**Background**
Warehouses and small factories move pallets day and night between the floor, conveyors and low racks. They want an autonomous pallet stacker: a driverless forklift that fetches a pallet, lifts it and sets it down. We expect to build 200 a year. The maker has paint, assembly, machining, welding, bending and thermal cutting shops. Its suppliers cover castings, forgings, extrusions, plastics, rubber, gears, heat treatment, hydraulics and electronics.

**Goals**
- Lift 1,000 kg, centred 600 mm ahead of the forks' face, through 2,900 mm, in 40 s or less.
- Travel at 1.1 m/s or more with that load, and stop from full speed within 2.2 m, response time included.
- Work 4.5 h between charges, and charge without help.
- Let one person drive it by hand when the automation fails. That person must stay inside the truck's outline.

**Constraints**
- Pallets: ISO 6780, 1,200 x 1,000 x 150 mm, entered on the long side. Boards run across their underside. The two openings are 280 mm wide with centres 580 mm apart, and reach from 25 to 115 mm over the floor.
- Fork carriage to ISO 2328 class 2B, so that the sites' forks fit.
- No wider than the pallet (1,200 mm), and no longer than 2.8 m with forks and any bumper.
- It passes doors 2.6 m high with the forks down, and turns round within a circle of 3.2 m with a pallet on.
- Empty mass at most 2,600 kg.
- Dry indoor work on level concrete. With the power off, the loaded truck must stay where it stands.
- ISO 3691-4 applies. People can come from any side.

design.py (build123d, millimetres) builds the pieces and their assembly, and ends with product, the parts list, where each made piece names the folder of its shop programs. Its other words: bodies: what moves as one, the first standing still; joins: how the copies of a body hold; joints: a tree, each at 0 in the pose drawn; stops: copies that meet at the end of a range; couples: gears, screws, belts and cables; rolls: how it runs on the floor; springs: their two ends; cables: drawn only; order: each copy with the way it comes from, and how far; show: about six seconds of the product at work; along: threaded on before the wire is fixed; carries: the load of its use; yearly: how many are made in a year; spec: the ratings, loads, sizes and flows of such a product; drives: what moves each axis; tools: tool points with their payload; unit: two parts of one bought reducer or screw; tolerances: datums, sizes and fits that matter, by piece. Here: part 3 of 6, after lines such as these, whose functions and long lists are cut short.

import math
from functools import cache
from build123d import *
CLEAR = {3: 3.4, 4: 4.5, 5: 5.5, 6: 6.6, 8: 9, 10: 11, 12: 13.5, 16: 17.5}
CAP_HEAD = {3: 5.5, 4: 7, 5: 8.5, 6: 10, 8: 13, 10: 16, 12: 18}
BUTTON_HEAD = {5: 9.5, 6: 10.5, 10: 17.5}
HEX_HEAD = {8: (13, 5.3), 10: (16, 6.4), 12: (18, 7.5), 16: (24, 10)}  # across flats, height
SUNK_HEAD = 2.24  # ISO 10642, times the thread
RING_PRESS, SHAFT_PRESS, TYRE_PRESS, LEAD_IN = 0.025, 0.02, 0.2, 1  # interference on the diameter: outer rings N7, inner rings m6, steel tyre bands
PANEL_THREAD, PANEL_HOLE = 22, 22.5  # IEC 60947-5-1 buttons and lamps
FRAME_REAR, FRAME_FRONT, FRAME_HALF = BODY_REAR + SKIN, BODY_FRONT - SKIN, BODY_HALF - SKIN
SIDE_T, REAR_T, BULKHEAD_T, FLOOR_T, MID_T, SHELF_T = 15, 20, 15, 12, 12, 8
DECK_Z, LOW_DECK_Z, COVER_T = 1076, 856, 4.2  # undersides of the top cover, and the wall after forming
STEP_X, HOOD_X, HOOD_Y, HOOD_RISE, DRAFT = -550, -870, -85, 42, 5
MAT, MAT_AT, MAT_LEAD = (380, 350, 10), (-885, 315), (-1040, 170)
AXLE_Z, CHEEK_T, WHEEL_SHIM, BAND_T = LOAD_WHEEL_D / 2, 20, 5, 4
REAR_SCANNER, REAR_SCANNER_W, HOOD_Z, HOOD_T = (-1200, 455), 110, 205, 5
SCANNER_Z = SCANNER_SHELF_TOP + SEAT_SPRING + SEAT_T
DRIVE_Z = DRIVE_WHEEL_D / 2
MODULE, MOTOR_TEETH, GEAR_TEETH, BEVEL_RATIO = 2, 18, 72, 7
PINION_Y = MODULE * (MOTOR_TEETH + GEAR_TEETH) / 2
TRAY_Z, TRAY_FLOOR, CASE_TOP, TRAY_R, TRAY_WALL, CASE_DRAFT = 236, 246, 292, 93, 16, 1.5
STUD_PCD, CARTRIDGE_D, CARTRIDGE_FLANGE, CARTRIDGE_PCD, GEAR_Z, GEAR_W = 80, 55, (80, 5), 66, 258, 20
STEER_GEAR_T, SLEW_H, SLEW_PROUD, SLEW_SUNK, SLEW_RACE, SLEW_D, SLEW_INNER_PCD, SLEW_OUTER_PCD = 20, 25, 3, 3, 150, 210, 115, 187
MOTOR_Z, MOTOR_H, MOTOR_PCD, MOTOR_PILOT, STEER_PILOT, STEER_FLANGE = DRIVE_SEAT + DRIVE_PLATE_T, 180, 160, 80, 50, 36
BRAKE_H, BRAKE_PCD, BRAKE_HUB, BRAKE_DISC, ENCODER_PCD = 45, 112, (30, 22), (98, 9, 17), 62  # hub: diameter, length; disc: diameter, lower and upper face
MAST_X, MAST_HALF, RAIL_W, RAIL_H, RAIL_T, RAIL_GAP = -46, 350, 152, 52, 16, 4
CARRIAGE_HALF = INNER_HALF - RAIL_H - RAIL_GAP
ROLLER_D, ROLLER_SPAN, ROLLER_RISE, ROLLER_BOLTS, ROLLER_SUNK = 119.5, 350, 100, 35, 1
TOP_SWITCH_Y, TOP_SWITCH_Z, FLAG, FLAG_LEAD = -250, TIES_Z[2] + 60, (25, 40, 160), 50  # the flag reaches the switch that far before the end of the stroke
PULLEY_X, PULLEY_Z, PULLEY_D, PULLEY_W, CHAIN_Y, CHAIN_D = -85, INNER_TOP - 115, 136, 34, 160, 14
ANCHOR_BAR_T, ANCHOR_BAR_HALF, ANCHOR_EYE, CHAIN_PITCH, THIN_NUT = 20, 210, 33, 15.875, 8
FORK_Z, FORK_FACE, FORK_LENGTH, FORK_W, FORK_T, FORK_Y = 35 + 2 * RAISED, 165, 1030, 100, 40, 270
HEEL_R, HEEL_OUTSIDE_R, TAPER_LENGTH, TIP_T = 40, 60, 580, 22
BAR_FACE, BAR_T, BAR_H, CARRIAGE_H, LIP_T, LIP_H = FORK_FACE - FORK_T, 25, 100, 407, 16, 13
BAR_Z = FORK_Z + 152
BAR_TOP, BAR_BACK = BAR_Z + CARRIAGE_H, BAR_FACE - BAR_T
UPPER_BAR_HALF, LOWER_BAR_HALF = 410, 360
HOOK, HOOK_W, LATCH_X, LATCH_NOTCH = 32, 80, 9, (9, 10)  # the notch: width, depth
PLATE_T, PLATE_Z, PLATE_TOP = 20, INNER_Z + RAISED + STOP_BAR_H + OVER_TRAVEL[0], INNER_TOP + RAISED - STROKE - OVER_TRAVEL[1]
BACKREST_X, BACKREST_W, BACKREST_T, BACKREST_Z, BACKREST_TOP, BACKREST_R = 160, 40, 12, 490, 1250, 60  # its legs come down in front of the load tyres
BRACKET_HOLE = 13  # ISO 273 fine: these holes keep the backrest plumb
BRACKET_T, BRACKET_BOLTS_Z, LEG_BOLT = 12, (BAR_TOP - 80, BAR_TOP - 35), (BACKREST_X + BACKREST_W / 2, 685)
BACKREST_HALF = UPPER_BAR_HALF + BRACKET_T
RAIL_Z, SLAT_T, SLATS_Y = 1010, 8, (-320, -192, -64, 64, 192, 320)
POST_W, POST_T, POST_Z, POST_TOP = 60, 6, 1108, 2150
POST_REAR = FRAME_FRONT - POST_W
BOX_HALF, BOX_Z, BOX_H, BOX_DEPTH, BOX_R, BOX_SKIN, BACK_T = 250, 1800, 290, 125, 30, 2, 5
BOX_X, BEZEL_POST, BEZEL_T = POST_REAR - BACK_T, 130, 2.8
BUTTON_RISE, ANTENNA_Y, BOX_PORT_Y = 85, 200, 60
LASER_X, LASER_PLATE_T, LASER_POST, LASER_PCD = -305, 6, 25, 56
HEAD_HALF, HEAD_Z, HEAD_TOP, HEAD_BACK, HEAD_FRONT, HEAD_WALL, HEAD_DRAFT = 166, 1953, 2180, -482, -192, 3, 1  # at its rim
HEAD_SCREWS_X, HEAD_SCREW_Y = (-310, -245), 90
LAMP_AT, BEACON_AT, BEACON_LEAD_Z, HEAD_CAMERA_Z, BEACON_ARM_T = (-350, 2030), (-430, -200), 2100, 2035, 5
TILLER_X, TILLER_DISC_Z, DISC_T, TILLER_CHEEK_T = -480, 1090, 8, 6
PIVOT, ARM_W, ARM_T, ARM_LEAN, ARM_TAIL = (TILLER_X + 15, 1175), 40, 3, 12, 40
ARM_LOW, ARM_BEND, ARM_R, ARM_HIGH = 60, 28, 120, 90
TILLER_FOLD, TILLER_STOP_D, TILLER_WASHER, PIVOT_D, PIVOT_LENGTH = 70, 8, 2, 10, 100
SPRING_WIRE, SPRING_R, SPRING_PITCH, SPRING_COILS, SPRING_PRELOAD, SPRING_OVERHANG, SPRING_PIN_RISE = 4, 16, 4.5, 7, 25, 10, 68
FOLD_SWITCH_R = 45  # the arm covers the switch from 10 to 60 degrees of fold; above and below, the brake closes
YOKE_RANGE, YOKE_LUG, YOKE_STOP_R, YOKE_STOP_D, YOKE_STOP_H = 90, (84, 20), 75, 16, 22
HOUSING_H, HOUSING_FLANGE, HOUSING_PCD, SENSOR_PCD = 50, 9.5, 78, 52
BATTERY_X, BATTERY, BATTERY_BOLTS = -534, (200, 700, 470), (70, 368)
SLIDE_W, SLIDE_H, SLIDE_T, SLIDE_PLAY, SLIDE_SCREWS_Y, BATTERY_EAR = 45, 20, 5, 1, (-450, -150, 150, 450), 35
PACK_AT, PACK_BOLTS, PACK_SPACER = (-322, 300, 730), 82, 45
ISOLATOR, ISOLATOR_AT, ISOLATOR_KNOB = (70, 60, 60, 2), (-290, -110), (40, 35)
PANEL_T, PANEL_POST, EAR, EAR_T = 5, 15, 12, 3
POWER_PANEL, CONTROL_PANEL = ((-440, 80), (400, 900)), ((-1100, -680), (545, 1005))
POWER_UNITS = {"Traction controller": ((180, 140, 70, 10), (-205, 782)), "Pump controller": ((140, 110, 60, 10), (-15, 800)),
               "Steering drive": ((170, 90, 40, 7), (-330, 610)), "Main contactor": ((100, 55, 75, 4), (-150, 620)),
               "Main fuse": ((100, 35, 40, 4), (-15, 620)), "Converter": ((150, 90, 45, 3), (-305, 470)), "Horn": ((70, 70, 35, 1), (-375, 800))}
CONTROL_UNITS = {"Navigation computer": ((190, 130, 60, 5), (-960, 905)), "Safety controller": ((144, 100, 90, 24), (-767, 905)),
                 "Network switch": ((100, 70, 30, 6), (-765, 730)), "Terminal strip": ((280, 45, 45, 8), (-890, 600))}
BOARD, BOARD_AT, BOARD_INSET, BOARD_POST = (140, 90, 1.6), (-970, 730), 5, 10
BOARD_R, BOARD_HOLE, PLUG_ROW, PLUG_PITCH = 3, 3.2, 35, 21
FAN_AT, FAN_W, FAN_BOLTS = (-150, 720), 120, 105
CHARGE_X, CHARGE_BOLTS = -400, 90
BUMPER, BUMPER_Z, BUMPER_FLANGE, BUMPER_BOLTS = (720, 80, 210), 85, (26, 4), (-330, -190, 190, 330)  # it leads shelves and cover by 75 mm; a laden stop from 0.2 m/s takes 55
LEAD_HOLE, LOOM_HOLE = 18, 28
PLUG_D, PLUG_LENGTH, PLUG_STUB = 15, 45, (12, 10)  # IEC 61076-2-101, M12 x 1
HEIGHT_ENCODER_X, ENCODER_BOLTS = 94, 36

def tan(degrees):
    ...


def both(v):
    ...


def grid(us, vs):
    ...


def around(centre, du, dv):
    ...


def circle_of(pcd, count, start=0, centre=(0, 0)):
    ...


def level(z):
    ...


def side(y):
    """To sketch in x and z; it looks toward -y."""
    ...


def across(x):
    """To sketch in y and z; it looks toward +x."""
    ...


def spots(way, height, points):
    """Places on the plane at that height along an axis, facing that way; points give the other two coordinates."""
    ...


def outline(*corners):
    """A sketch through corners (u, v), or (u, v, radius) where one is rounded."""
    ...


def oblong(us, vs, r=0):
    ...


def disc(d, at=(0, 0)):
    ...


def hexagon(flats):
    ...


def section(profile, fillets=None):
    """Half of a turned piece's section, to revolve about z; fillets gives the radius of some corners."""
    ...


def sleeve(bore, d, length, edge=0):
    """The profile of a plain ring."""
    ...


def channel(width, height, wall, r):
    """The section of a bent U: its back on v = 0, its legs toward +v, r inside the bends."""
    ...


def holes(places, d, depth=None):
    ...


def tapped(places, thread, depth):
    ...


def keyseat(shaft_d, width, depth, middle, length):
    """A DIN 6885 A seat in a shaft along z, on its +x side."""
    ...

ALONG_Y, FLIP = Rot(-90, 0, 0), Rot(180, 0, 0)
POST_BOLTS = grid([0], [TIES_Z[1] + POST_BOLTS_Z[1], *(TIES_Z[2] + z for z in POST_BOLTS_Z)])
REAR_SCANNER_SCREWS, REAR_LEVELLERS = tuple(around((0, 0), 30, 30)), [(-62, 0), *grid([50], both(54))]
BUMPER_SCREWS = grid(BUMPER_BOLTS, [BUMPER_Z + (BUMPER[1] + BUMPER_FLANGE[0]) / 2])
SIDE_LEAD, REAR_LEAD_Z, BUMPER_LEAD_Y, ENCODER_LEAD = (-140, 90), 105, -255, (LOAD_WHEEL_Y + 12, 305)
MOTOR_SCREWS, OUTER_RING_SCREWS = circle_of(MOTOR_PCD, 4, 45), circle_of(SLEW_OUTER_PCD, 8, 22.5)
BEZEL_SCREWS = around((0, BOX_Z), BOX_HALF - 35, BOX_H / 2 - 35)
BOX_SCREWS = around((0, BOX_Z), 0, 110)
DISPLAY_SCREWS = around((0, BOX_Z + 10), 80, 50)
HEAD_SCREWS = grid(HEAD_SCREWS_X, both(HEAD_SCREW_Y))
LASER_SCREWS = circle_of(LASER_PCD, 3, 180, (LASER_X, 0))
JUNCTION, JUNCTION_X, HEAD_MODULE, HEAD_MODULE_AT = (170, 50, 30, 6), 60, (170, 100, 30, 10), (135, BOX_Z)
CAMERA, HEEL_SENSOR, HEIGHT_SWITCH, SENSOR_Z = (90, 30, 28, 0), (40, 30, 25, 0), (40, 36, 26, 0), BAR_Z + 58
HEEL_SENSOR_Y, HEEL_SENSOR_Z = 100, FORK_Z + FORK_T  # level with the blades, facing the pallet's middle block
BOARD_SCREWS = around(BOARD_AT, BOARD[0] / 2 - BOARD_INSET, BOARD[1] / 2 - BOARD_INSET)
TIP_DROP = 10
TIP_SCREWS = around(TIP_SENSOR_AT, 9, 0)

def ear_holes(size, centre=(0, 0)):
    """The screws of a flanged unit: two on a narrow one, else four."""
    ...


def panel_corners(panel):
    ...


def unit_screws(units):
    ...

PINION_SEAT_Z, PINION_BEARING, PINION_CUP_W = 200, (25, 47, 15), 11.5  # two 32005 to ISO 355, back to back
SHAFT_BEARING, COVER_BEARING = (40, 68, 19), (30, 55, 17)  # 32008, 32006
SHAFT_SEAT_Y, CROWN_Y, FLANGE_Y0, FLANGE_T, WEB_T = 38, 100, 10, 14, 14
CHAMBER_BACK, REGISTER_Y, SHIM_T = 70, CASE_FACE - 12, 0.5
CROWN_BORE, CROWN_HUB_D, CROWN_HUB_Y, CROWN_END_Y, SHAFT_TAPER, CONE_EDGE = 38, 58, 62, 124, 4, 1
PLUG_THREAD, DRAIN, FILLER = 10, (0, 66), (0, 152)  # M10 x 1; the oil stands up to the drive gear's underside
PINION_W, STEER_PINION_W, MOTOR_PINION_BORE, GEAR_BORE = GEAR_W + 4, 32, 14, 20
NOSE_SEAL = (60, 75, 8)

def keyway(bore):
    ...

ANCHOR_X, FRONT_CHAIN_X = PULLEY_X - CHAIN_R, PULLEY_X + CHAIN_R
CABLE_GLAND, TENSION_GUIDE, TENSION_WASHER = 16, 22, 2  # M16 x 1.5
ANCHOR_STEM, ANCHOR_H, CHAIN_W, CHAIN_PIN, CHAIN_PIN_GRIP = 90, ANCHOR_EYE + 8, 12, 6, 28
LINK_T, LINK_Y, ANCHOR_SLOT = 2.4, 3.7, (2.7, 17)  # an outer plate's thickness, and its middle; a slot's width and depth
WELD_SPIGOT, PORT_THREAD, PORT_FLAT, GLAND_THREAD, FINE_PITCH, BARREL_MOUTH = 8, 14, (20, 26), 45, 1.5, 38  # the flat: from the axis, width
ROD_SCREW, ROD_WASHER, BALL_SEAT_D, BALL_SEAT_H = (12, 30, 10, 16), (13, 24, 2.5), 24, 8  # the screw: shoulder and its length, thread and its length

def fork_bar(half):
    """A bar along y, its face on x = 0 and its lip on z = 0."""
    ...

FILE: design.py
LOWER_CAMERA_SCREWS, HEEL_SCREWS = ear_holes(CAMERA, (0, SENSOR_Z)), [p for y in both(HEEL_SENSOR_Y) for p in ear_holes(HEEL_SENSOR, (y, HEEL_SENSOR_Z))]
SENSOR_SCREWS = LOWER_CAMERA_SCREWS + HEEL_SCREWS
JUNCTION_SCREWS = [(JUNCTION_X, y) for y, _ in ear_holes(JUNCTION)]
SWITCH_SCREWS = ear_holes(HEIGHT_SWITCH, (TOP_SWITCH_Y, TOP_SWITCH_Z))
BACKREST_CAMERA_SCREWS = [(BACKREST_W / 2, y) for y, _ in ear_holes(CAMERA)]


@cache
def make_lower_fork_bar():
    with BuildPart() as part:
        fork_bar(LOWER_BAR_HALF)
        tapped(spots("+x", 0, [(y, BAR_Z - z) for y, z in LOWER_CAMERA_SCREWS]), 4, 10)
    return part.part


@cache
def make_heel_plate():
    half, foot = HEEL_SENSOR_Y + 40, HEEL_SENSOR_Z - 20
    with BuildPart() as part:
        extrude(across(BAR_FACE - SHELF_T) * outline((-half, BAR_Z), (-half, foot, 8), (half, foot, 8), (half, BAR_Z)), SHELF_T)
        holes(spots("+x", BAR_FACE, HEEL_SCREWS), 4)
    return part.part


@cache
def make_chain_bar():
    with BuildPart() as part:
        extrude(oblong((FRONT_CHAIN_X - 30, BAR_BACK), both(CARRIAGE_HALF - PLATE_T)), ANCHOR_BAR_T)
        holes(spots("+z", 0, grid([FRONT_CHAIN_X], both(CHAIN_Y))), CLEAR[16])
        holes(spots("+z", 0, [(FRONT_CHAIN_X, 0)]), CABLE_GLAND)
        holes(spots("+z", 0, [(JUNCTION_X, 0)]), LOOM_HOLE)  # the lead's plug, in the junction's base
        tapped(spots("+z", ANCHOR_BAR_T, JUNCTION_SCREWS), 4, 10)
    return part.part


SHANK_TOP = BAR_TOP + HOOK + 10 - FORK_Z
TIP_POCKET, LEAD_GROOVE = (44, 14, 12), (HEEL_R + 20, 5)  # length, height, depth; start, width and depth


@cache
def make_fork():
    """x from the fork's face, z from its underside. A fork works upsets and bends it hot, welds on its hooks and proves it to ISO 2330."""
    lead_z = FORK_T - TIP_DROP
    with BuildPart() as part:
        extrude(side(FORK_W / 2) * outline((0, SHANK_TOP), (-FORK_T, SHANK_TOP), (-FORK_T, 0, HEEL_OUTSIDE_R), (FORK_LENGTH - TAPER_LENGTH, 0), (FORK_LENGTH, FORK_T - TIP_T),
                                           (FORK_LENGTH, FORK_T), (0, FORK_T, HEEL_R)), FORK_W)
        flank = side(FORK_W / 2)
        extrude(flank * oblong((FORK_LENGTH - TIP_POCKET[0], FORK_LENGTH + 10), (lead_z - TIP_POCKET[1] / 2, lead_z + TIP_POCKET[1] / 2), 3), TIP_POCKET[2], mode=Mode.SUBTRACT)
        with BuildSketch(flank) as groove, Locations(((LEAD_GROOVE[0] + FORK_LENGTH) / 2, lead_z)):
            SlotOverall(FORK_LENGTH - LEAD_GROOVE[0], LEAD_GROOVE[1])
        extrude(groove.sketch, LEAD_GROOVE[1], mode=Mode.SUBTRACT)
        tapped(spots("+y", FORK_W / 2 - TIP_POCKET[2], TIP_SCREWS), 3, 7)
    return part.part


HOOK_FINGER = (HOOK - LIP_T - 0.5, LIP_H - 1)  # width, length


@cache
def make_fork_hook():
    with BuildPart() as part:
        extrude(side(HOOK_W / 2) * outline((0, 0), (0, HOOK), (-HOOK, HOOK), (-HOOK, -HOOK_FINGER[1]), (HOOK_FINGER[0] - HOOK, -HOOK_FINGER[1]), (HOOK_FINGER[0] - HOOK, 0)), HOOK_W)
        holes(spots("+z", HOOK, [(-LATCH_X, 0)]), 12)
    return part.part


@cache
def make_backrest_frame():
    with BuildPart() as part:
        extrude(across(0) * FLIP * channel(2 * (BACKREST_HALF + BACKREST_T), BACKREST_TOP - BACKREST_Z, BACKREST_T, BACKREST_R - BACKREST_T), BACKREST_W, dir=(1, 0, 0))
        holes(spots("+y", 0, [(LEG_BOLT[0] - BACKREST_X, LEG_BOLT[1] - BACKREST_TOP)]), CLEAR[10])
    return part.part


@cache
def make_backrest_rail():
    with BuildPart() as part:
        extrude(oblong((0, BACKREST_W), both(BACKREST_HALF)), SLAT_T)
        holes(spots("+z", 0, BACKREST_CAMERA_SCREWS), 4)
    return part.part


@cache
def make_backrest_slat():
    with BuildPart() as part:
        extrude(oblong((5, BACKREST_W - 5), both(SLAT_T / 2)), BACKREST_TOP - BACKREST_T - RAIL_Z - SLAT_T)
    return part.part


@cache
def make_backrest_bracket():
    front, foot = BACKREST_X + BACKREST_W - 8, LEG_BOLT[1] - 20
    with BuildPart() as part:
        extrude(side(BRACKET_T / 2) * outline((BAR_BACK - 10, BAR_TOP - BAR_H - 5, 10), (BACKREST_X, BAR_TOP - BAR_H - 25, 20), (BACKREST_X, foot, 5), (front, foot, 5),
                                              (front, BAR_TOP + 20, 5), (BAR_BACK - 10, BAR_TOP - 10, 10)), BRACKET_T)
        holes(spots("+y", 0, grid([BAR_FACE - BAR_T / 2], BRACKET_BOLTS_Z)), BRACKET_HOLE)
        holes(spots("+y", 0, [LEG_BOLT]), 10)
    return part.part


# ================================================================ sensor post, display box and head
POST_PORT_Z = BOX_Z - 50


@cache
def make_sensor_post():
    with BuildPart() as part:
        extrude(level(POST_Z) * oblong((POST_REAR, FRAME_FRONT), both(POST_W / 2), 2 * POST_T), POST_TOP - POST_Z)
        extrude(level(POST_Z) * oblong((POST_REAR + POST_T, FRAME_FRONT - POST_T), both(POST_W / 2 - POST_T), POST_T), POST_TOP - POST_Z, mode=Mode.SUBTRACT)
        holes(spots("+x", FRAME_FRONT, POST_BOLTS) + spots("-x", POST_REAR, BOX_SCREWS), 6, 2 * POST_T)
        holes(spots("-x", POST_REAR, [(0, POST_PORT_Z)]), LOOM_HOLE + 2, 2 * POST_T)
    return part.part


@cache
def make_laser_plate():
    with BuildPart() as part:
        extrude(outline((LASER_X - 45, -HEAD_SCREW_Y - 12, 25), (FRAME_FRONT - 26, -HEAD_SCREW_Y - 12, 10), (FRAME_FRONT - 26, -POST_W / 2 - 8, 6), (FRAME_FRONT - 2, -POST_W / 2 - 8, 6),
                        (FRAME_FRONT - 2, POST_W / 2 + 8, 6), (FRAME_FRONT - 26, POST_W / 2 + 8, 6), (FRAME_FRONT - 26, HEAD_SCREW_Y + 12, 10), (LASER_X - 45, HEAD_SCREW_Y + 12, 25)), LASER_PLATE_T)
        holes(spots("+z", 0, HEAD_SCREWS), 5)
        holes(spots("+z", 0, LASER_SCREWS), CLEAR[5])
        holes(spots("+z", 0, [(LASER_X, 0)]), LEAD_HOLE)
    return part.part


@cache
def make_box_back():
    with BuildPart() as part:
        extrude(across(BOX_X) * oblong(both(BOX_HALF), (BOX_Z - BOX_H / 2, BOX_Z + BOX_H / 2), BOX_R), BACK_T)
        holes(spots("-x", BOX_X, BOX_SCREWS), CLEAR[6])
        holes(spots("-x", BOX_X, BEZEL_SCREWS), 5)
        holes(spots("-x", BOX_X, ear_holes(HEAD_MODULE, HEAD_MODULE_AT)), 4)
        holes(spots("-x", BOX_X, [(0, POST_PORT_Z)]), LOOM_HOLE)
    return part.part


@cache
def make_box_side():
    """Half of the display box's wall; two meet at the middle."""
    with BuildPart() as part:
        extrude(across(-BOX_DEPTH / 2) * Pos(-BOX_HALF, 0) * Rot(0, 0, -90) * channel(BOX_H, BOX_HALF, BOX_SKIN, BOX_R - BOX_SKIN), BOX_DEPTH)
        holes(spots("-y", -BOX_HALF, grid([0], both(BUTTON_RISE))), PANEL_HOLE, 2 * BOX_SKIN)
        holes(spots("+z", BOX_H / 2, [(0, -ANTENNA_Y), (0, -BOX_PORT_Y)]), PANEL_HOLE, 2 * BOX_SKIN)  # antenna, and the head's leads
    return part.part


BEZEL_DEPTH, BEZEL_AT = 24, spots("-x", BOX_X - BEZEL_POST, [(0, 0)])[0]


def bezel_form(skin):
    """The forming tool of the bezel, grown by skin; its face lies on z = skin."""
    out = 3 + skin + 10 * tan(DRAFT)
    with BuildPart() as part:
        extrude(level(-BEZEL_DEPTH - 10) * oblong(both(BOX_HALF + out + 1), (BOX_Z - BOX_H / 2 - out - 1, BOX_Z + BOX_H / 2 + out + 1), BOX_R + out + 1), BEZEL_DEPTH + 10 + skin, taper=DRAFT)
        fillet(part.edges().group_by(Axis.Z)[-1], 6 + skin)
        extrude(level(-BEZEL_DEPTH - 5) * oblong(both(BOX_HALF + 60), (BOX_Z - BOX_H / 2 - 60, BOX_Z + BOX_H / 2 + 60)), -20)
    return part.part


@cache
def make_display_bezel():
    with BuildPart() as part:
        add(bezel_form(BEZEL_T))
        add(bezel_form(0), mode=Mode.SUBTRACT)
        split(bisect_by=level(-BEZEL_DEPTH))
        holes(spots("+z", 0, BEZEL_SCREWS), CLEAR[5] + 1)
        holes(spots("+z", 0, DISPLAY_SCREWS), CLEAR[4] + 0.5)
        holes(spots("+z", 0, [(0, BOX_Z + 10)]), PANEL_HOLE)
    return part.part


def on_head(way, wall, u, z):
    """A place on a drafted wall of the head, square to it."""
    return spots(way, wall, [(u, HEAD_Z)])[0] * Rot(-HEAD_DRAFT, 0, 0) * Pos(0, z - HEAD_Z, 0)


SIDE_LAMPS, HEAD_EYE = [on_head(way, y, *LAMP_AT) for way, y in zip(("-y", "+y"), both(HEAD_HALF))], on_head("-x", HEAD_BACK, 0, HEAD_CAMERA_Z)


def head_form(inset):
    """The head's outside, or with an inset its hollow."""
    with BuildPart() as part:
        extrude(level(HEAD_Z) * oblong((HEAD_BACK + inset, HEAD_FRONT - inset), both(HEAD_HALF - inset)), HEAD_TOP - inset - HEAD_Z, taper=HEAD_DRAFT)
        for end, radius in ((0, 120), (-1, 30)):
            fillet(part.edges().group_by(Axis.Z)[-1].filter_by(Axis.Y).sort_by(Axis.X)[end], radius - inset)
        fillet(part.edges().filter_by(lambda e: abs(e.center().Y) > 1 and e.center().Z > HEAD_Z + 1), 26 - inset)
    return part.part


@cache
def head_moulding():
    foot = POST_TOP + LASER_PLATE_T
    with BuildPart() as part:
        add(head_form(0))
        add(head_form(HEAD_WALL), mode=Mode.SUBTRACT)
        for at in HEAD_SCREWS:
            extrude(level(foot) * disc(11, at), HEAD_TOP - 1 - foot, taper=-HEAD_DRAFT)
            fillet(part.edges(Select.LAST).filter_by_position(Axis.Z, HEAD_TOP - HEAD_WALL - 0.01, HEAD_TOP - HEAD_WALL + 0.01), 1)
            extrude(level(foot) * disc(CLEAR[5] + 1, at), HEAD_TOP - foot, taper=HEAD_DRAFT, mode=Mode.SUBTRACT)
        holes(spots("+z", HEAD_TOP, [(LASER_X, 0)]), 84, 2 * HEAD_WALL)
    return part.part


@cache
def make_sensor_head():
    with BuildPart() as part:
        add(head_moulding())
        holes([on_head("-y", -HEAD_HALF, BEACON_AT[0], BEACON_LEAD_Z)], 8, 2 * HEAD_WALL)
        holes([*SIDE_LAMPS, HEAD_EYE], PANEL_HOLE + 0.5, 2 * HEAD_WALL)
    return part.part


@cache
def make_beacon_arm():
    (x, y), (x0, x1), y0 = BEACON_AT, HEAD_SCREWS_X, -HEAD_SCREW_Y
    with BuildPart() as part:
        extrude(outline((x1 + 12, y0 + 12, 10), (x0 - 30, y0 + 12, 20), (x - 55, y + 5, 28), (x + 5, y - 55, 28), (x0 + 10, y0 - 30, 30), (x1 + 12, y0 - 14, 10)), BEACON_ARM_T)
        holes(spots("+z", 0, grid(HEAD_SCREWS_X, [y0])), CLEAR[5])
        holes(spots("+z", 0, [BEACON_AT]), PANEL_HOLE)
    return part.part


# ================================================================ tiller
TILLER_BEARING, HOUSING_TOP = (20, 42, 12), DECK_Z - SHELF_T  # 6004
TILLER_SEAT, TILLER_JOURNAL, TILLER_SPACER_D = (TILLER_BEARING[1] - 0.01) / 2, TILLER_BEARING[0] / 2 - 0.01, 26  # K7 and g6
TILLER_HOUSING = [(TILLER_SEAT, -HOUSING_H, 0.5), (32, -HOUSING_H, 1), (32, -HOUSING_FLANGE), (46, -HOUSING_FLANGE, 0.5), (46, 0, 0.5), (TILLER_SEAT, 0, 0.5), (TILLER_SEAT, -TILLER_BEARING[2]), (18, -TILLER_BEARING[2]),
                  (18, TILLER_BEARING[2] - HOUSING_H), (TILLER_SEAT, TILLER_BEARING[2] - HOUSING_H)]
SHAFT_COLLAR = TILLER_DISC_Z - HOUSING_TOP
TILLER_FOOT = 0.5 - HOUSING_H
TILLER_SHAFT = [(0, TILLER_FOOT), (TILLER_JOURNAL, TILLER_FOOT, 1), (TILLER_JOURNAL, 0), (12, 0), (12, SHAFT_COLLAR), (7.9, SHAFT_COLLAR), (7.9, SHAFT_COLLAR + DISC_T - 2, 0.5), (0, SHAFT_COLLAR + DISC_T - 2)]
ARM_AT = Pos(PIVOT[0], 0, PIVOT[1]) * Rot(0, ARM_LEAN, 0)
STOP_REACH = (ARM_W + TILLER_STOP_D) / 2  # one pin stops the arm both upright and folded
TILLER_STOP = (ARM_AT * Pos(-STOP_REACH, 0, -STOP_REACH * tan(TILLER_FOLD / 2))).position
YOKE_GAP = ARM_W + 2 * TILLER_WASHER + 0.4
YOKE_HALF = YOKE_GAP / 2 + TILLER_CHEEK_T
FOLD_SWITCH = circle_of(2 * FOLD_SWITCH_R, 1, 90 - ARM_LEAN + TILLER_FOLD / 2, PIVOT)[0]
ARBOR_LENGTH = PIVOT_LENGTH - 2 * YOKE_HALF - 0.1

SPRING_ARBOR = [(PIVOT_D / 2 + 0.1, 0), (12.5, 0, 0.5), (12.5, ARBOR_LENGTH - 4), (19, ARBOR_LENGTH - 4), (19, ARBOR_LENGTH, 0.5), (PIVOT_D / 2 + 0.1, ARBOR_LENGTH)]


def spring_leg(reach):
    """The length of a leg that crosses from the coil to the far side of a pin that far out, and its angle to the pin's radius."""
    across_by = SPRING_R + (SPRING_WIRE + TILLER_STOP_D) / 2 + 0.04
    return math.sqrt(reach ** 2 - across_by ** 2) + SPRING_OVERHANG, math.degrees(math.asin(across_by / reach))


FIXED_LEG, ARM_LEG = spring_leg(math.dist((TILLER_STOP.X, TILLER_STOP.Z), PIVOT)), spring_leg(SPRING_PIN_RISE)
SPRING_HEADING = TILLER_FOLD / 2 - ARM_LEAN - FIXED_LEG[1]
SPRING_WRAP = 360 * SPRING_COILS + 90 - ARM_LEAN + ARM_LEG[1] - SPRING_HEADING
SPRING_LENGTH = SPRING_PITCH * SPRING_WRAP / 360
SPRING_ENDS = [Pos(SPRING_R, 0) * Rot(90, 0, 0), Pos(0, 0, SPRING_LENGTH) * Rot(0, 0, SPRING_WRAP) * Pos(SPRING_R, 0) * Rot(-90, 0, 0)]  # where the legs leave the coil
ARM_END = Pos(-ARM_R, 0, ARM_LOW) * Rot(0, -ARM_BEND, 0) * Pos(ARM_R, 0, ARM_HIGH)


@cache
def make_tiller_housing():
    with BuildPart() as part:
        revolve(section(TILLER_HOUSING), Axis.Z)
        holes(spots("+z", 0, circle_of(HOUSING_PCD, 4, 45)), CLEAR[6])
        tapped(spots("-z", -HOUSING_H, circle_of(SENSOR_PCD, 2)), 4, 9)
        holes(spots("+y", 32, [(0, -HOUSING_H / 2)]), 8, 20)  # the drag screw, which keeps the tiller from swinging while the truck drives itself
    return part.part


@cache
def make_tiller_shaft():
    with BuildPart() as part:
        revolve(section(TILLER_SHAFT), Axis.Z)
        tapped(spots("-z", TILLER_FOOT, [(0, 0)]), 8, 16)
    return part.part


@cache
def make_tiller_disc():
    with BuildPart() as part:
        extrude(disc(130), DISC_T)
        extrude(oblong((-YOKE_LUG[0], 0), both(YOKE_LUG[1] / 2), 3), DISC_T)
        holes([Pos()], 16)
    return part.part


@cache
def make_tiller_cheek():
    foot, top = TILLER_DISC_Z + DISC_T, PIVOT[1] + 55
    with BuildPart() as part:
        extrude(side(TILLER_CHEEK_T / 2) * outline((TILLER_X - 52, foot), (TILLER_X + 50, foot), (PIVOT[0] + 34, top, 26), (PIVOT[0] - 34, top, 22)), TILLER_CHEEK_T)
        holes(spots("+y", 0, [PIVOT]), PIVOT_D + 0.1)
        holes(spots("+y", 0, [(TILLER_STOP.X, TILLER_STOP.Z)]), TILLER_STOP_D)
        holes(spots("+y", 0, [FOLD_SWITCH]), 12)  # M12 x 1
    return part.part


@cache
def make_spring_arbor():
    with BuildPart() as part:
        revolve(section(SPRING_ARBOR), Axis.Z)
    return part.part


@cache
def make_tiller_spring():
    with BuildPart() as part:
        with BuildLine() as coil:
            Helix(SPRING_PITCH, SPRING_LENGTH, SPRING_R)
        with BuildSketch(Plane(SPRING_ENDS[0])):
            Circle(SPRING_WIRE / 2)
        sweep(path=coil.wire(), is_frenet=True)
        for end, (length, _) in zip(SPRING_ENDS, (FIXED_LEG, ARM_LEG)):
            extrude(part.faces().filter_by(GeomType.PLANE).sort_by_distance(end.position)[0], length)
    return part.part


@cache
def make_tiller_arm():
    """About its pivot, rising along z."""
    with BuildPart() as part:
        with BuildLine(Plane.XZ) as path:
            low = Line((0, -ARM_TAIL), (0, ARM_LOW))
            bend = JernArc(low @ 1, low % 1, ARM_R, ARM_BEND)
            PolarLine(bend @ 1, ARM_HIGH, 90 + ARM_BEND)
        with BuildSketch(level(-ARM_TAIL)):
            RectangleRounded(ARM_W, ARM_W, 2 * ARM_T)
            RectangleRounded(ARM_W - 2 * ARM_T, ARM_W - 2 * ARM_T, ARM_T, mode=Mode.SUBTRACT)
        sweep(path=path.wire())
        holes(spots("+y", 0, [(0, 0)]), PIVOT_D + 0.1)
        holes(spots("+y", 0, [(0, SPRING_PIN_RISE)]), TILLER_STOP_D)
        holes([ARM_END * spots("+y", 0, [(0, -20)])[0]], CLEAR[6])
    return part.part


# ================================================================ electrical panels and the vehicle board
def electrical_panel(panel, units, extra=()):
    with BuildPart() as part:
        extrude(oblong(*panel, 8), PANEL_T)
        holes(spots("+z", 0, panel_corners(panel)), CLEAR[6])
        holes(spots("+z", 0, unit_screws(units)), 4)
        if extra:
            holes(spots("+z", 0, extra), 3)
    return part.part


@cache
def make_power_panel():
    return electrical_panel(POWER_PANEL, POWER_UNITS)


@cache
def make_control_panel():
    return electrical_panel(CONTROL_PANEL, CONTROL_UNITS, BOARD_SCREWS)


@cache
def make_vehicle_board():
    with BuildPart() as part:
        extrude(oblong(both(BOARD[0] / 2), both(BOARD[1] / 2), BOARD_R), BOARD[2])
        holes(spots("+z", 0, [(x - BOARD_AT[0], z - BOARD_AT[1]) for x, z in BOARD_SCREWS]), BOARD_HOLE)
    return part.part


# ================================================================ bought: standard parts
def revolved(profile):
    with BuildPart() as part:
        revolve(section(profile), Axis.Z)
    return part.part


def shank(d, length):
    return [(0, -length), (d / 2, -length, min(0.12 * d, 0.6))]


@cache
def cap_screw(d, length):
    with BuildPart() as part:
        revolve(section([*shank(d, length), (d / 2, 0), (CAP_HEAD[d] / 2, 0), (CAP_HEAD[d] / 2, d, d / 10), (0, d)]), Axis.Z)
        extrude(level(d) * hexagon(0.8 * d), -0.55 * d, mode=Mode.SUBTRACT)
    return part.part


@cache
def button_screw(d, length):
    r, h = BUTTON_HEAD[d] / 2, 0.55 * d
    with BuildPart() as part:
        revolve(section([*shank(d, length), (d / 2, 0), (r, 0), (r, 0.15 * h), (0.85 * r, 0.5 * h), (0.42 * r, h), (0, h)]), Axis.Z)
        extrude(level(h) * hexagon(0.6 * d), -0.6 * h, mode=Mode.SUBTRACT)
    return part.part


@cache
def sunk_screw(d, length):
    r = SUNK_HEAD * d / 2
    with BuildPart() as part:
        revolve(section([*shank(d, length), (d / 2, d / 2 - r), (r, 0), (0, 0)]), Axis.Z)
        extrude(hexagon(0.62 * d), -0.44 * d, mode=Mode.SUBTRACT)
    return part.part


@cache
def hex_bolt(d, length):
    with BuildPart() as part:
        revolve(section([*shank(d, length), (d / 2, 0), (0, 0)]), Axis.Z)
        extrude(hexagon(HEX_HEAD[d][0]), HEX_HEAD[d][1])
    return part.part


@cache
def make_tiller_bolt():
    """ISO 7379: its nut bears on the shoulder, and leaves the arm free."""
    r = PIVOT_D / 2 - 0.02
    with BuildPart() as part:
        revolve(section([*shank(8, PIVOT_LENGTH + 13), (4, -PIVOT_LENGTH), (r, -PIVOT_LENGTH), (r, 0), (8, 0), (8, 7, 0.8), (0, 7)]), Axis.Z)
        extrude(level(7) * hexagon(5), -4, mode=Mode.SUBTRACT)
    return part.part


@cache
def make_rod_screw():
    """ISO 7379: its shoulder seats on the rod's end."""
    shoulder, grip, d, length = ROD_SCREW
    with BuildPart() as part:
        revolve(section([*shank(d, grip + length), (d / 2, -grip), (shoulder / 2, -grip), (shoulder / 2, 0), (9, 0), (9, 9, 0.8), (0, 9)]), Axis.Z)
        extrude(level(9) * hexagon(6), -5, mode=Mode.SUBTRACT)
    return part.part


def ball_seat_z(r):
    return 4.6 - (r - 6.5) * tan(30)


@cache
def make_spherical_washer():
    return revolved([(6.5, 0), (BALL_SEAT_D / 2, 0), *((r, ball_seat_z(r)) for r in (BALL_SEAT_D / 2, 6.5))])


@cache
def make_conical_seat():
    return revolved([*((r, ball_seat_z(r)) for r in (7.1, 10)), (BALL_SEAT_D / 2, ball_seat_z(10)), (BALL_SEAT_D / 2, BALL_SEAT_H), (7.1, BALL_SEAT_H)])


@cache
def nut(d, flats, height):
    with BuildPart() as part:
        extrude(hexagon(flats), height)
        holes([Pos()], d)
    return part.part


@cache
def ring(bore, d, height):
    return revolved(sleeve(bore, d, height))


@cache
def rod(d, length):
    return revolved([*shank(d, length), (d / 2, 0), (0, 0)])


@cache
def dowel(d, length):
    return revolved([(0, 0), (d / 2, 0, d / 10), (d / 2, length, d / 10), (0, length)])


@cache
def spring_pin(d, wall, length):
    """ISO 8752, its slit on +x."""
    with BuildPart() as part:
        revolve(section([(d / 2 - wall, 0), (d / 2 + 0.04, 0, d / 12), (d / 2 + 0.04, length, d / 12), (d / 2 - wall, length)]), Axis.Z)
        extrude(oblong((0, d), both(0.4)), length, mode=Mode.SUBTRACT)
    return part.part


@cache
def set_screw(d, length):
    with BuildPart() as part:
        revolve(section([*shank(d, length), (d / 2, 0), (0, 0)]), Axis.Z)
        extrude(hexagon(d / 2), -0.6 * d, mode=Mode.SUBTRACT)
    return part.part


@cache
def screw_plug():
    """DIN 910, with a bonded seal under its collar."""
    with BuildPart() as part:
        revolve(section([*shank(PLUG_THREAD, 10), (PLUG_THREAD / 2, 0), (7, 0), (7, 3), (0, 3)]), Axis.Z)
        extrude(hexagon(10), 9)
    return part.part


@cache
def magnet_screw(d, length, flats, height):
    """Its head carries the two-pole magnet that an encoder reads."""
    with BuildPart() as part:
        add(rod(d, length))
        extrude(hexagon(flats), height)
    return part.part


@cache
def cable_gland():
    with BuildPart() as part:
        revolve(section([(5, -8), (8, -8, 0.6), (8, 7), (10.5, 7), (10.5, 25, 3), (5, 25)]), Axis.Z)
        extrude(hexagon(19) - disc(10), 3.5)
    return part.part


@cache
def o_ring(bore, cord):
    with BuildPart() as part:
        Torus((bore + cord) / 2, cord / 2)
    return part.part


@cache
def lip_seal(bore, d, height):
    return revolved([(bore / 2, 0), (d / 2, 0), (d / 2, height), (d / 2 - 1.2, height), (d / 2 - 1.2, 1.5), (bore / 2 + 1.2, 1.5), (bore / 2 + 1.2, height - 1), (bore / 2, height - 1)])


def pressed_seal(shaft, seat_d, height):
    """Its lip is under its shaft's size, its rubber skin over its seat's."""
    return lip_seal(shaft - 0.6, seat_d + 0.2, height)


@cache
def grommet(hole, bore, length):
    """A push-in rubber bush, 3 % over its hole."""
    r = 1.03 * hole / 2
    return revolved([(bore / 2, -length), (r, -length, 0.8), (r, 0), (r + 3, 0), (r + 3, 2.5, 1), (bore / 2, 2.5, 0.8)])


def tread(rim, d, width):
    return revolved([(rim / 2 + BAND_T, 0), (d / 2, 0, 5), (d / 2, width, 5), (rim / 2 + BAND_T, width)])


def inner_ring(size, share=0.32):
    return ring(size[0], round(size[0] + share * (size[1] - size[0]), 1), size[2])


def outer_ring(size, share=0.32):
    return ring(round(size[0] + share * (size[1] - size[0]), 1), size[1], size[2])


TAPERED = 0.42  # where cone and cup of a tapered roller bearing part


@cache
def make_shaft_bearing_cone():
    with BuildPart() as part:
        add(inner_ring(SHAFT_BEARING, TAPERED))
        chamfer(part.edges().filter_by(GeomType.CIRCLE).group_by(Axis.Z)[0].sort_by(SortBy.RADIUS)[0], CONE_EDGE)
    return part.part


@cache
def spacer_post(d, flats, height, stud):
    """A hexagon spacer with a stud below and a thread above."""
    with BuildPart() as part:
        extrude(hexagon(flats), height)
        extrude(disc(d), -stud)
        holes(spots("+z", height, [(0, 0)]), d, min(height - 2, 3 * d))
    return part.part


@cache
def key(shaft_d, width, depth, middle, length):
    """DIN 6885 A, lying in its seat."""
    with BuildPart() as part:
        with BuildSketch(across(shaft_d / 2 - depth)), Locations((0, middle)):
            SlotOverall(length, width, rotation=90)
        extrude(amount=min(width, 8))
    return part.part


# ================================================================ bought: drive and lift
MOTOR_PINION_Z, STEER_PINION_Z, MOTOR_TOP = GEAR_Z - 2, CASE_TOP + 0.5, MOTOR_Z + MOTOR_H
MOTOR_KEY, GEAR_KEY = (MOTOR_PINION_BORE, 5, 3, MOTOR_PINION_Z + 12, 18), (GEAR_BORE, 6, 3.5, GEAR_Z + 5, 25)
STEER_KEY = (GEAR_BORE, 6, 3.5, STEER_PINION_Z + STEER_PINION_W / 2, 28)
BRAKE_KEY, ROTOR_TOP = (MOTOR_PINION_BORE, 5, 3, MOTOR_TOP + BRAKE_HUB[1] / 2, 18), MOTOR_TOP + BRAKE_H + 10
BRAKE_SCREWS, ENCODER_SCREWS = circle_of(BRAKE_PCD, 3, 90), circle_of(ENCODER_PCD, 2, 90)
MOTOR_GLANDS = [(50, -85, MOTOR_Z + z) for z in (95, 120, 145)]


@cache
def make_traction_stator():
    with BuildPart() as part:
        revolve(section([(12, CASE_TOP + 4), (NOSE_SEAL[0] / 2, CASE_TOP + 4, 1), (NOSE_SEAL[0] / 2, MOTOR_Z - 8), (MOTOR_PILOT / 2 - 0.02, MOTOR_Z - 8, 1), (MOTOR_PILOT / 2 - 0.02, MOTOR_Z), (90, MOTOR_Z), (90, MOTOR_Z + 12),
                         (65, MOTOR_Z + 12), (65, MOTOR_TOP, 2), (12, MOTOR_TOP), (12, MOTOR_TOP - 25), (36, MOTOR_TOP - 25), (36, MOTOR_Z + 35), (12, MOTOR_Z + 35)]), Axis.Z)
        for z in range(MOTOR_Z + 35, MOTOR_TOP - 20, 15):
            revolve(Plane.XZ * oblong((64, 71), (z, z + 5)), Axis.Z)
        extrude(level(MOTOR_Z + 80) * oblong((-40, 40), (-105, -55), 6), 80)
        for x, y, z in MOTOR_GLANDS:
            extrude(across(x) * disc(18, (y, z)), -12)
        holes(spots("+z", MOTOR_Z, MOTOR_SCREWS), CLEAR[8], 13)
        holes(spots("+z", MOTOR_TOP, BRAKE_SCREWS), 5, 16)
    return part.part


@cache
def make_traction_rotor():
    foot, top = MOTOR_PINION_Z + 0.5, ROTOR_TOP
    with BuildPart() as part:
        revolve(section([(0, foot), (7, foot), (7, MOTOR_PINION_Z + PINION_W), (11.97, MOTOR_PINION_Z + PINION_W), (11.97, MOTOR_Z + 35.1), (35.5, MOTOR_Z + 35.1), (35.5, MOTOR_TOP - 25.1), (11.97, MOTOR_TOP - 25.1),
                         (11.97, MOTOR_TOP), (7, MOTOR_TOP), (7, top), (0, top)]), Axis.Z)
        keyseat(*MOTOR_KEY)
        keyseat(*BRAKE_KEY)
        holes(spots("-z", foot, [(0, 0)]) + spots("+z", top, [(0, 0)]), 5, 14)
    return part.part


def brake_rotor(play):
    """The profile of hub and friction disc, or with play that of their room in the brake."""
    hub, rim, low, high = BRAKE_HUB[0] / 2 + 5 * play, BRAKE_DISC[0] / 2 + 5 * play, BRAKE_DISC[1] - play, BRAKE_DISC[2] + play
    bore, foot, top = MOTOR_PINION_BORE / 2, -10 * play, BRAKE_HUB[1] + 5 * play
    return [(bore, foot), (11.5, foot), (11.5, foot + 1), (hub, foot + 1), (hub, low), (rim, low), (rim, high), (hub, high), (hub, top), (bore, top)]


@cache
def make_brake():
    """Its 8 N m give 1.95 kN at the tyre: they hold 6 % of slope laden, and ask a friction of 0.35 with the rated load low and 0.58 at full lift."""
    with BuildPart() as part:
        revolve(section([(8, 0), (64, 0), (64, 8), (60, 8), (60, 18), (64, 18), (64, BRAKE_H, 2), (8, BRAKE_H)]), Axis.Z)
        revolve(section(brake_rotor(0.15)), Axis.Z, mode=Mode.SUBTRACT)
        holes(spots("+z", 0, BRAKE_SCREWS), CLEAR[5])
        holes(spots("+z", BRAKE_H, ENCODER_SCREWS), 4, 10)
    return part.part


@cache
def make_brake_disc():
    with BuildPart() as part:
        revolve(section(brake_rotor(0)), Axis.Z)
        keyway(MOTOR_PINION_BORE)
    return part.part


@cache
def make_motor_encoder():
    with BuildPart() as part:
        revolve(section([(8, 0), (36, 0), (36, EAR_T), (25, EAR_T), (25, 24, 2), (0, 24), (0, 16), (8, 16)]), Axis.Z)
        holes(spots("+z", 0, ENCODER_SCREWS), CLEAR[4])
    return part.part


@cache
def make_bevel_pinion():
    cone, end, journal = lambda z: (z - DRIVE_Z) / BEVEL_RATIO, GEAR_Z + GEAR_W - 0.5, (PINION_BEARING[0] + SHAFT_PRESS) / 2
    with BuildPart() as part:
        revolve(section([(0, 165), (cone(165), 165), (cone(189), 189), (cone(189), 192), (16, 192), (16, PINION_SEAT_Z - SHIM_T), (journal, PINION_SEAT_Z - SHIM_T), (journal, TRAY_FLOOR - 0.5), (10, TRAY_FLOOR - 0.5), (10, end), (0, end)]), Axis.Z)
        keyseat(*GEAR_KEY)
        holes(spots("+z", end, [(0, 0)]), 8, 18)
    return part.part


@cache
def make_crown_wheel():
    cone, bore, hub = lambda r: PINION_Y + r / BEVEL_RATIO + 0.3, CROWN_BORE / 2, CROWN_HUB_D / 2
    mouth, seat_y = SHAFT_BEARING[0] / 2 + 0.5, CROWN_HUB_Y + SHAFT_TAPER + 2  # clear of the shaft's taper and its blend
    with BuildPart() as part:
        revolve(section([(mouth, CROWN_HUB_Y), (hub, CROWN_HUB_Y, 2), (hub, CROWN_Y), (48, CROWN_Y), (50, cone(50)), (74, cone(74)), (74, REGISTER_Y - 3), (hub, REGISTER_Y - 3), (hub, CROWN_END_Y, 1),
                         (bore, CROWN_END_Y), (bore, seat_y, 0.5), (mouth, seat_y)]), Axis.Z)
        keyway(CROWN_BORE)
    return part.part


@cache
def make_slewing_inner_ring():
    with BuildPart() as part:
        revolve(section([(45, -SLEW_SUNK), (SLEW_RACE / 2, -SLEW_SUNK, 0.5), (SLEW_RACE / 2, SLEW_H), (45, SLEW_H)]), Axis.Z)
        with Locations(*spots("+z", SLEW_H, circle_of(SLEW_INNER_PCD, 6))):
            CounterBoreHole(CLEAR[8] / 2, 7, 9)
    return part.part


@cache
def make_slewing_outer_ring():
    with BuildPart() as part:
        revolve(section(sleeve(SLEW_RACE, SLEW_D - 0.15, SLEW_H)), Axis.Z)  # e8
        holes(spots("+z", 0, OUTER_RING_SCREWS), 8)
    return part.part


@cache
def make_steering_motor():
    with BuildPart() as part:
        extrude(level(MOTOR_Z) * oblong(both(44), both(44), 6), 10)
        revolve(section([(0, MOTOR_Z - 6), (STEER_PILOT / 2 - 0.02, MOTOR_Z - 6, 0.5), (STEER_PILOT / 2 - 0.02, MOTOR_Z + 1), (40, MOTOR_Z + 1), (40, MOTOR_Z + 110, 3), (0, MOTOR_Z + 110)]), Axis.Z)
        extrude(level(MOTOR_Z + 110) * oblong(both(30), both(30), 8), 125)
        extrude(side(-30) * oblong(both(12), (MOTOR_Z + 195, MOTOR_Z + 220), 3), 14)
        revolve(section([(0, MOTOR_Z - 6), (12.53, MOTOR_Z - 6), (12.53, MOTOR_Z + 30), (25.03, MOTOR_Z + 30), (25.03, MOTOR_Z + 50), (0, MOTOR_Z + 50)]), Axis.Z, mode=Mode.SUBTRACT)
        holes(spots("+z", MOTOR_Z, around((0, 0), STEER_FLANGE, STEER_FLANGE)), CLEAR[6], 11)
    return part.part


@cache
def make_steering_output():
    foot = STEER_PINION_Z + 0.5
    with BuildPart() as part:
        revolve(section([(0, foot), (10, foot), (10, STEER_PINION_Z + STEER_PINION_W), (12.5, STEER_PINION_Z + STEER_PINION_W), (12.5, MOTOR_Z + 30.05), (25, MOTOR_Z + 30.05), (25, MOTOR_Z + 49.95), (0, MOTOR_Z + 49.95)]), Axis.Z)
        keyseat(*STEER_KEY)
        holes(spots("-z", foot, [(0, 0)]), 8, 18)
    return part.part


SIDE_PLAY = 0.25  # each side roller is set this far off its rail's web, so that the rails never rub
ROLLER_REACH, ROLLER_FLANGE = RAIL_GAP + RAIL_H - RAIL_T - SIDE_PLAY, 10


@cache
def make_roller_hub():
    """Flange and hub of a combined roller, with the side roller in its end."""
    with BuildPart() as part:
        extrude(oblong(both(50), both(50), 8), ROLLER_FLANGE)
        extrude(disc(60), ROLLER_REACH - 3.5)
        extrude(across(0) * disc(26, (0, ROLLER_REACH - 13)), 8, both=True)
        holes(spots("+z", 0, around((0, 0), ROLLER_BOLTS, ROLLER_BOLTS)), 10)
    return part.part


@cache
def make_roller_ring():
    return revolved([(30, ROLLER_FLANGE + 1), (ROLLER_D / 2, ROLLER_FLANGE + 1, 2), (ROLLER_D / 2, ROLLER_REACH - 3.5, 2), (30, ROLLER_REACH - 3.5)])


CHAIN_END_H, VALVE_LENGTH = 3 * CHAIN_PITCH, 55


@cache
def make_chain_end():
    """The last three links of a leaf chain, laced 2 x 2: outer, inner, outer."""
    with BuildPart() as part:
        for k, y, thickness in (*((k, y, LINK_T) for k in (0, 2) for y in both(LINK_Y)), (1, 0, 2 * LINK_T)):
            ends = (k * CHAIN_PITCH, (k + 1) * CHAIN_PITCH)
            extrude(side(y + thickness / 2) * (oblong(both(5.5), ends) + [disc(CHAIN_D + 1, (0, z)) for z in ends]), thickness)
        for k in (1, 2, 3):
            extrude(side(CHAIN_W / 2) * disc(CHAIN_PIN, (0, k * CHAIN_PITCH)), CHAIN_W)
        holes(spots("+y", 0, [(0, 0)]), CHAIN_PIN)
    return part.part


@cache
def make_chain_pin():
    r = CHAIN_PIN / 2 - 0.03
    return revolved([*shank(5, CHAIN_PIN_GRIP + 9), (2.5, -CHAIN_PIN_GRIP), (r, -CHAIN_PIN_GRIP), (r, 0), (5, 0), (5, 4, 0.5), (0, 4)])


@cache
def make_burst_valve():
    with BuildPart() as part:
        revolve(section([(0, -12), (PORT_THREAD / 2, -12, 0.8), (PORT_THREAD / 2, 0), (9, 0), (9, VALVE_LENGTH), (0, VALVE_LENGTH)]), Axis.Z)
        extrude(level(4) * hexagon(19), 12)
        holes([Pos()], 6)
    return part.part


PACK_PORTS, PACK_TERMINALS = [(x, -118, -34) for x in both(22)], [(-40, -80, z) for z in (125, 160)]
PACK_SENSOR = (22, -112, 135)


@cache
def make_power_pack():
    """Centre block, motor, tank and valve manifold; the origin lies in the middle of the block."""
    with BuildPart() as part:
        Box(120, 120, 44)
        revolve(section([(0, -307), (98, -307, 8), (98, -182), (100, -180), (98, -178), (98, -47, 10), (60, -47), (60, -22), (56, -22), (56, 184, 8), (0, 184)]), Axis.Z)
        extrude(level(-22) * oblong(both(45), (-135, -60)), 110)
        for x, z in ((-28, 10), (0, 60), (28, 10)):
            extrude(side(-135) * disc(36, (x, z)), 58)
        extrude(level(108) * oblong((-55, 10), (-70, -30), 5), 68)
        for x, y, z in PACK_TERMINALS:
            extrude(side(y) * disc(14, (x, z)), -12)
        for x, y, z in PACK_PORTS:
            extrude(level(z) * disc(20, (x, y)), 14)
        extrude(side(120) * disc(34, (0, -85)), 30)
        extrude(level(PACK_SENSOR[2]) * disc(22, PACK_SENSOR[:2]), -50)  # pressure sensor
        extrude(across(-45) * disc(24, (-105, 20)), -20)  # knob of the manual lowering valve
        holes(spots("+x", 60, around((0, 0), PACK_BOLTS / 2, 0)), 10, 24)
    return part.part


@cache
def make_latch():
    """An indexing plunger, screwed into the upper hook."""
    with BuildPart() as part:
        revolve(section([(0, -HOOK - 7), (3, -HOOK - 7, 0.5), (3, -22), (6, -22, 0.6), (6, 0), (7, 0), (7, 14), (12, 16), (12, 28, 3), (0, 28)]), Axis.Z)
    return part.part


# ================================================================ bought: electrics and sensors
STUB_H, STUB_PITCH = 10, 24


def sockets(size):
    """Along the lower edge of a unit's face, and in further rows if there are many."""
    length, width, _, count = size
    rows = math.ceil(count / (length // STUB_PITCH))
    return [(STUB_PITCH * (k - (count / rows - 1) / 2), (width - 28) * (row / max(rows - 1, 1) - 0.5)) for row in range(rows) for k in range(count // rows)]


@cache
def flanged_unit(size, fins=False, lenses=0):
    """A housing with screw ears at its ends, and a row of keyed sockets or of lenses on its face."""
    length, width, height, _ = size
    with BuildPart() as part:
        extrude(oblong(both(length / 2 + EAR), both(width / 2), 3), EAR_T)
        extrude(oblong(both(length / 2), both(width / 2), 5), height)
        for at in sockets(size):
            extrude(level(height) * disc(16, at), STUB_H)
        for k in range(lenses):
            extrude(level(height) * disc(14, (26 * (k - (lenses - 1) / 2), 0)), -1.5, mode=Mode.SUBTRACT)
        for v in range(30 - width // 2, width // 2 - 32, 12) if fins else ():
            extrude(level(height) * oblong(both(length / 2 - 8), (v, v + 6)), -10, mode=Mode.SUBTRACT)
        holes(spots("+z", 0, ear_holes(size)), CLEAR[4])
    return part.part


BATTERY_POSTS = [(BATTERY[0] / 2 + STUB_H, y, 325) for y in (-200, -240)]  # plus, minus: keyed sockets, an arm's reach behind the right panel
CHARGE_POSTS = [(BATTERY[0] / 2 + STUB_H, y, 90) for y in (-200, -240)]
BATTERY_BUS = (BATTERY[0] / 2 + STUB_H, -310, 260)


@cache
def make_battery():
    depth, width, height = BATTERY
    with BuildPart() as part:
        extrude(oblong(both(depth / 2), both(width / 2), 10), height - 20)
        extrude(level(height - 20) * oblong(both(depth / 2 - 4), both(width / 2 - 4), 8), 20)
        extrude(oblong(both(depth / 2 - 10), both(width / 2 + BATTERY_EAR), 8), 5)
        for x, y, z in [*BATTERY_POSTS, *CHARGE_POSTS, BATTERY_BUS]:
            extrude(across(x) * oblong((y - 16, y + 16), (z - 14, z + 14), 3), -STUB_H - 1)
        holes(spots("+z", 0, around((0, 0), *BATTERY_BOLTS)), CLEAR[8], 6)
    return part.part


@cache
def make_battery_isolator():
    with BuildPart() as part:
        add(flanged_unit(ISOLATOR))
        extrude(disc(ISOLATOR_KNOB[0]), -ISOLATOR_KNOB[1])
        fillet(part.edges().group_by(Axis.Z)[0], 6)
    return part.part


@cache
def make_charging_contacts():
    with BuildPart() as part:
        extrude(oblong(both(50), both(CHARGE_BOLTS + 12), 6), 8)
        for y in both(40):
            extrude(oblong(both(42), (y - 28, y + 28), 5), 20)
        holes(spots("+z", 0, around((0, 0), 0, CHARGE_BOLTS)), CLEAR[6])
    return part.part


@cache
def make_bumper():
    """A foam cushion with its switching element, on a backing plate."""
    length, height, depth = BUMPER
    with BuildPart() as part:
        extrude(side(0) * outline((-length / 2, 0), (length / 2, 0), (length / 2, depth, 40), (-length / 2, depth, 40)), height / 2, both=True)
        fillet(part.edges().filter_by(Plane.XZ).filter_by_position(Axis.Z, 1, depth + 1), 15)
        extrude(oblong(both(length / 2), (0, height / 2 + BUMPER_FLANGE[0])), BUMPER_FLANGE[1])
        holes(spots("+z", 0, [(y, z - BUMPER_Z) for y, z in BUMPER_SCREWS]), CLEAR[6])
    return part.part


@cache
def make_presence_mat():
    with BuildPart() as part:
        extrude(oblong(both(MAT[0] / 2), both(MAT[1] / 2), 10), MAT[2])
        chamfer(part.edges().group_by(Axis.Z)[-1], 5)
    return part.part


@cache
def make_fan():
    with BuildPart() as part:
        extrude(oblong(both(FAN_W / 2), both(FAN_W / 2), 6), 25)
        revolve(section(sleeve(44, FAN_W - 6, 25)), Axis.Z, mode=Mode.SUBTRACT)
        for a in (0, 60, 120):
            extrude(Rot(0, 0, a) * oblong(both(FAN_W / 2 - 2), both(5)), 18)
        holes(spots("+z", 0, around((0, 0), FAN_BOLTS / 2, FAN_BOLTS / 2)), CLEAR[4])
    return part.part


@cache
def scanner(width, base, optics, screws):
    """A square base, the cone of its window and a cap."""
    with BuildPart() as part:
        extrude(oblong(both(width / 2), both(width / 2), width / 4), base)
        revolve(section([(0, base), (0.39 * width, base), (0.45 * width, base + optics - 8), (0.48 * width, base + optics - 8), (0.48 * width, base + optics, 3), (0, base + optics)]), Axis.Z)
        holes(spots("-z", 0, screws), 5, 10)
    return part.part


SCANNER_SOCKET = spots("+x", REAR_SCANNER_W / 2, [(0, REAR_LEAD_Z - SCANNER_Z)])[0]


@cache
def make_safety_scanner():
    with BuildPart() as part:
        add(scanner(REAR_SCANNER_W, 70, 60, REAR_SCANNER_SCREWS))
        extrude(SCANNER_SOCKET * disc(PLUG_STUB[0]), PLUG_STUB[1])
    return part.part


@cache
def make_scanner_plug():
    bore, depth = PLUG_STUB[0] / 2, PLUG_STUB[1] + 1
    return revolved([(bore, 0), (PLUG_D / 2, 0, 0.5), (PLUG_D / 2, PLUG_LENGTH - 12), (4.5, PLUG_LENGTH), (0, PLUG_LENGTH), (0, depth), (bore, depth)])


LASER_D, LASER_BASE, LASER_WINDOW = 76, 24, 60


@cache
def make_navigation_laser():
    with BuildPart() as part:
        revolve(section([(0, 0), (LASER_D / 2, 0, 2), (LASER_D / 2, LASER_BASE), (16, LASER_BASE), (16, LASER_BASE + LASER_WINDOW), (LASER_D / 2 - 4, LASER_BASE + LASER_WINDOW),
                         (LASER_D / 2 - 4, LASER_BASE + LASER_WINDOW + 10), (20, LASER_BASE + LASER_WINDOW + 28), (0, LASER_BASE + LASER_WINDOW + 28)]), Axis.Z)
        holes(spots("-z", 0, circle_of(LASER_PCD, 3, 180)), 5, 10)
    return part.part


@cache
def make_laser_window():
    return revolved([(16, LASER_BASE), (LASER_D / 2 - 2, LASER_BASE), (LASER_D / 2 - 4, LASER_BASE + LASER_WINDOW), (16, LASER_BASE + LASER_WINDOW)])


@cache
def make_laser_cap():
    z = LASER_BASE + LASER_WINDOW + 28
    return revolved([(0, z), (20, z), (20, z + 32, 5), (0, z + 32)])


BARREL_LENGTH = 30


def barrel():
    """The threaded barrel of a panel device, behind its face."""
    extrude(disc(PANEL_THREAD), -BARREL_LENGTH)


@cache
def make_stop_button():
    with BuildPart() as part:
        barrel()
        revolve(section([(0, 0), (16, 0), (16, 10), (12, 10), (12, 22), (24, 24), (24, 33, 2), (14, 38), (0, 39)]), Axis.Z)
    return part.part


@cache
def round_device(d, height, edge):
    """A push button, key switch, beacon or antenna."""
    with BuildPart() as part:
        barrel()
        extrude(disc(d), height)
        fillet(part.edges().group_by(Axis.Z)[-1], edge)
    return part.part


@cache
def block_device(width, length, height):
    """A lamp or a camera."""
    with BuildPart() as part:
        barrel()
        extrude(oblong(both(width / 2), both(length / 2), 10), height)
        fillet(part.edges().group_by(Axis.Z)[-1], 5)
    return part.part


@cache
def make_display():
    with BuildPart() as part:
        extrude(oblong(both(115), both(80), 10), 20)
        extrude(level(20) * oblong(both(98), both(62)), -1, mode=Mode.SUBTRACT)
        holes(spots("-z", 0, around((0, 0), 80, 50)), 4, 10)
    return part.part


@cache
def proximity_switch(reach):
    """M12 x 1, its face that far under its lock nut."""
    return revolved([(0, -reach), (6, -reach), (6, 0), (9, 0), (9, 4), (6, 4), (6, 30), (0, 30)])


@cache
def make_tip_sensor():
    with BuildPart() as part:
        extrude(oblong(both(17), both(6), 1), 8)
        holes(spots("+z", 0, around((0, 0), 9, 0)), CLEAR[3])
    return part.part


WIRE_Y, ENCODER_H = UPPER_BAR_HALF + BRACKET_T / 2, 66


@cache
def make_height_encoder():
    with BuildPart() as part:
        extrude(oblong(both(26), both(ENCODER_BOLTS + 6), 3), EAR_T)
        extrude(oblong(both(26), both(ENCODER_BOLTS - 6), 4), ENCODER_H)
        holes(spots("+z", 0, around((0, 0), 0, ENCODER_BOLTS)), CLEAR[4])
    return part.part


@cache
def make_angle_sensor():
    with BuildPart() as part:
        revolve(section([(19, 0), (32, 0), (32, EAR_T), (22, EAR_T), (22, 26, 2), (0, 26), (0, 14), (19, 14)]), Axis.Z)
        holes(spots("+z", 0, circle_of(SENSOR_PCD, 2)), CLEAR[4])
    return part.part


@cache
def make_tiller_head():
    """With its spigot, which the arm takes."""
    with BuildPart() as part:
        loft([level(z) * oblong(both(x), both(y), 16) for z, x, y in ((0, 24, 26), (35, 32, 48), (100, 34, 55), (150, 26, 44))], ruled=True)
        extrude(oblong(both(ARM_W / 2 - ARM_T - 0.2), both(ARM_W / 2 - ARM_T - 0.2), ARM_T), -40)
        extrude(side(0) * disc(40, (0, 85)), 70, both=True)
        holes(spots("+y", 0, [(0, -20)]), 6)
        holes(spots("+y", 0, [(0, 25), (0, 132)]), 22)
    return part.part
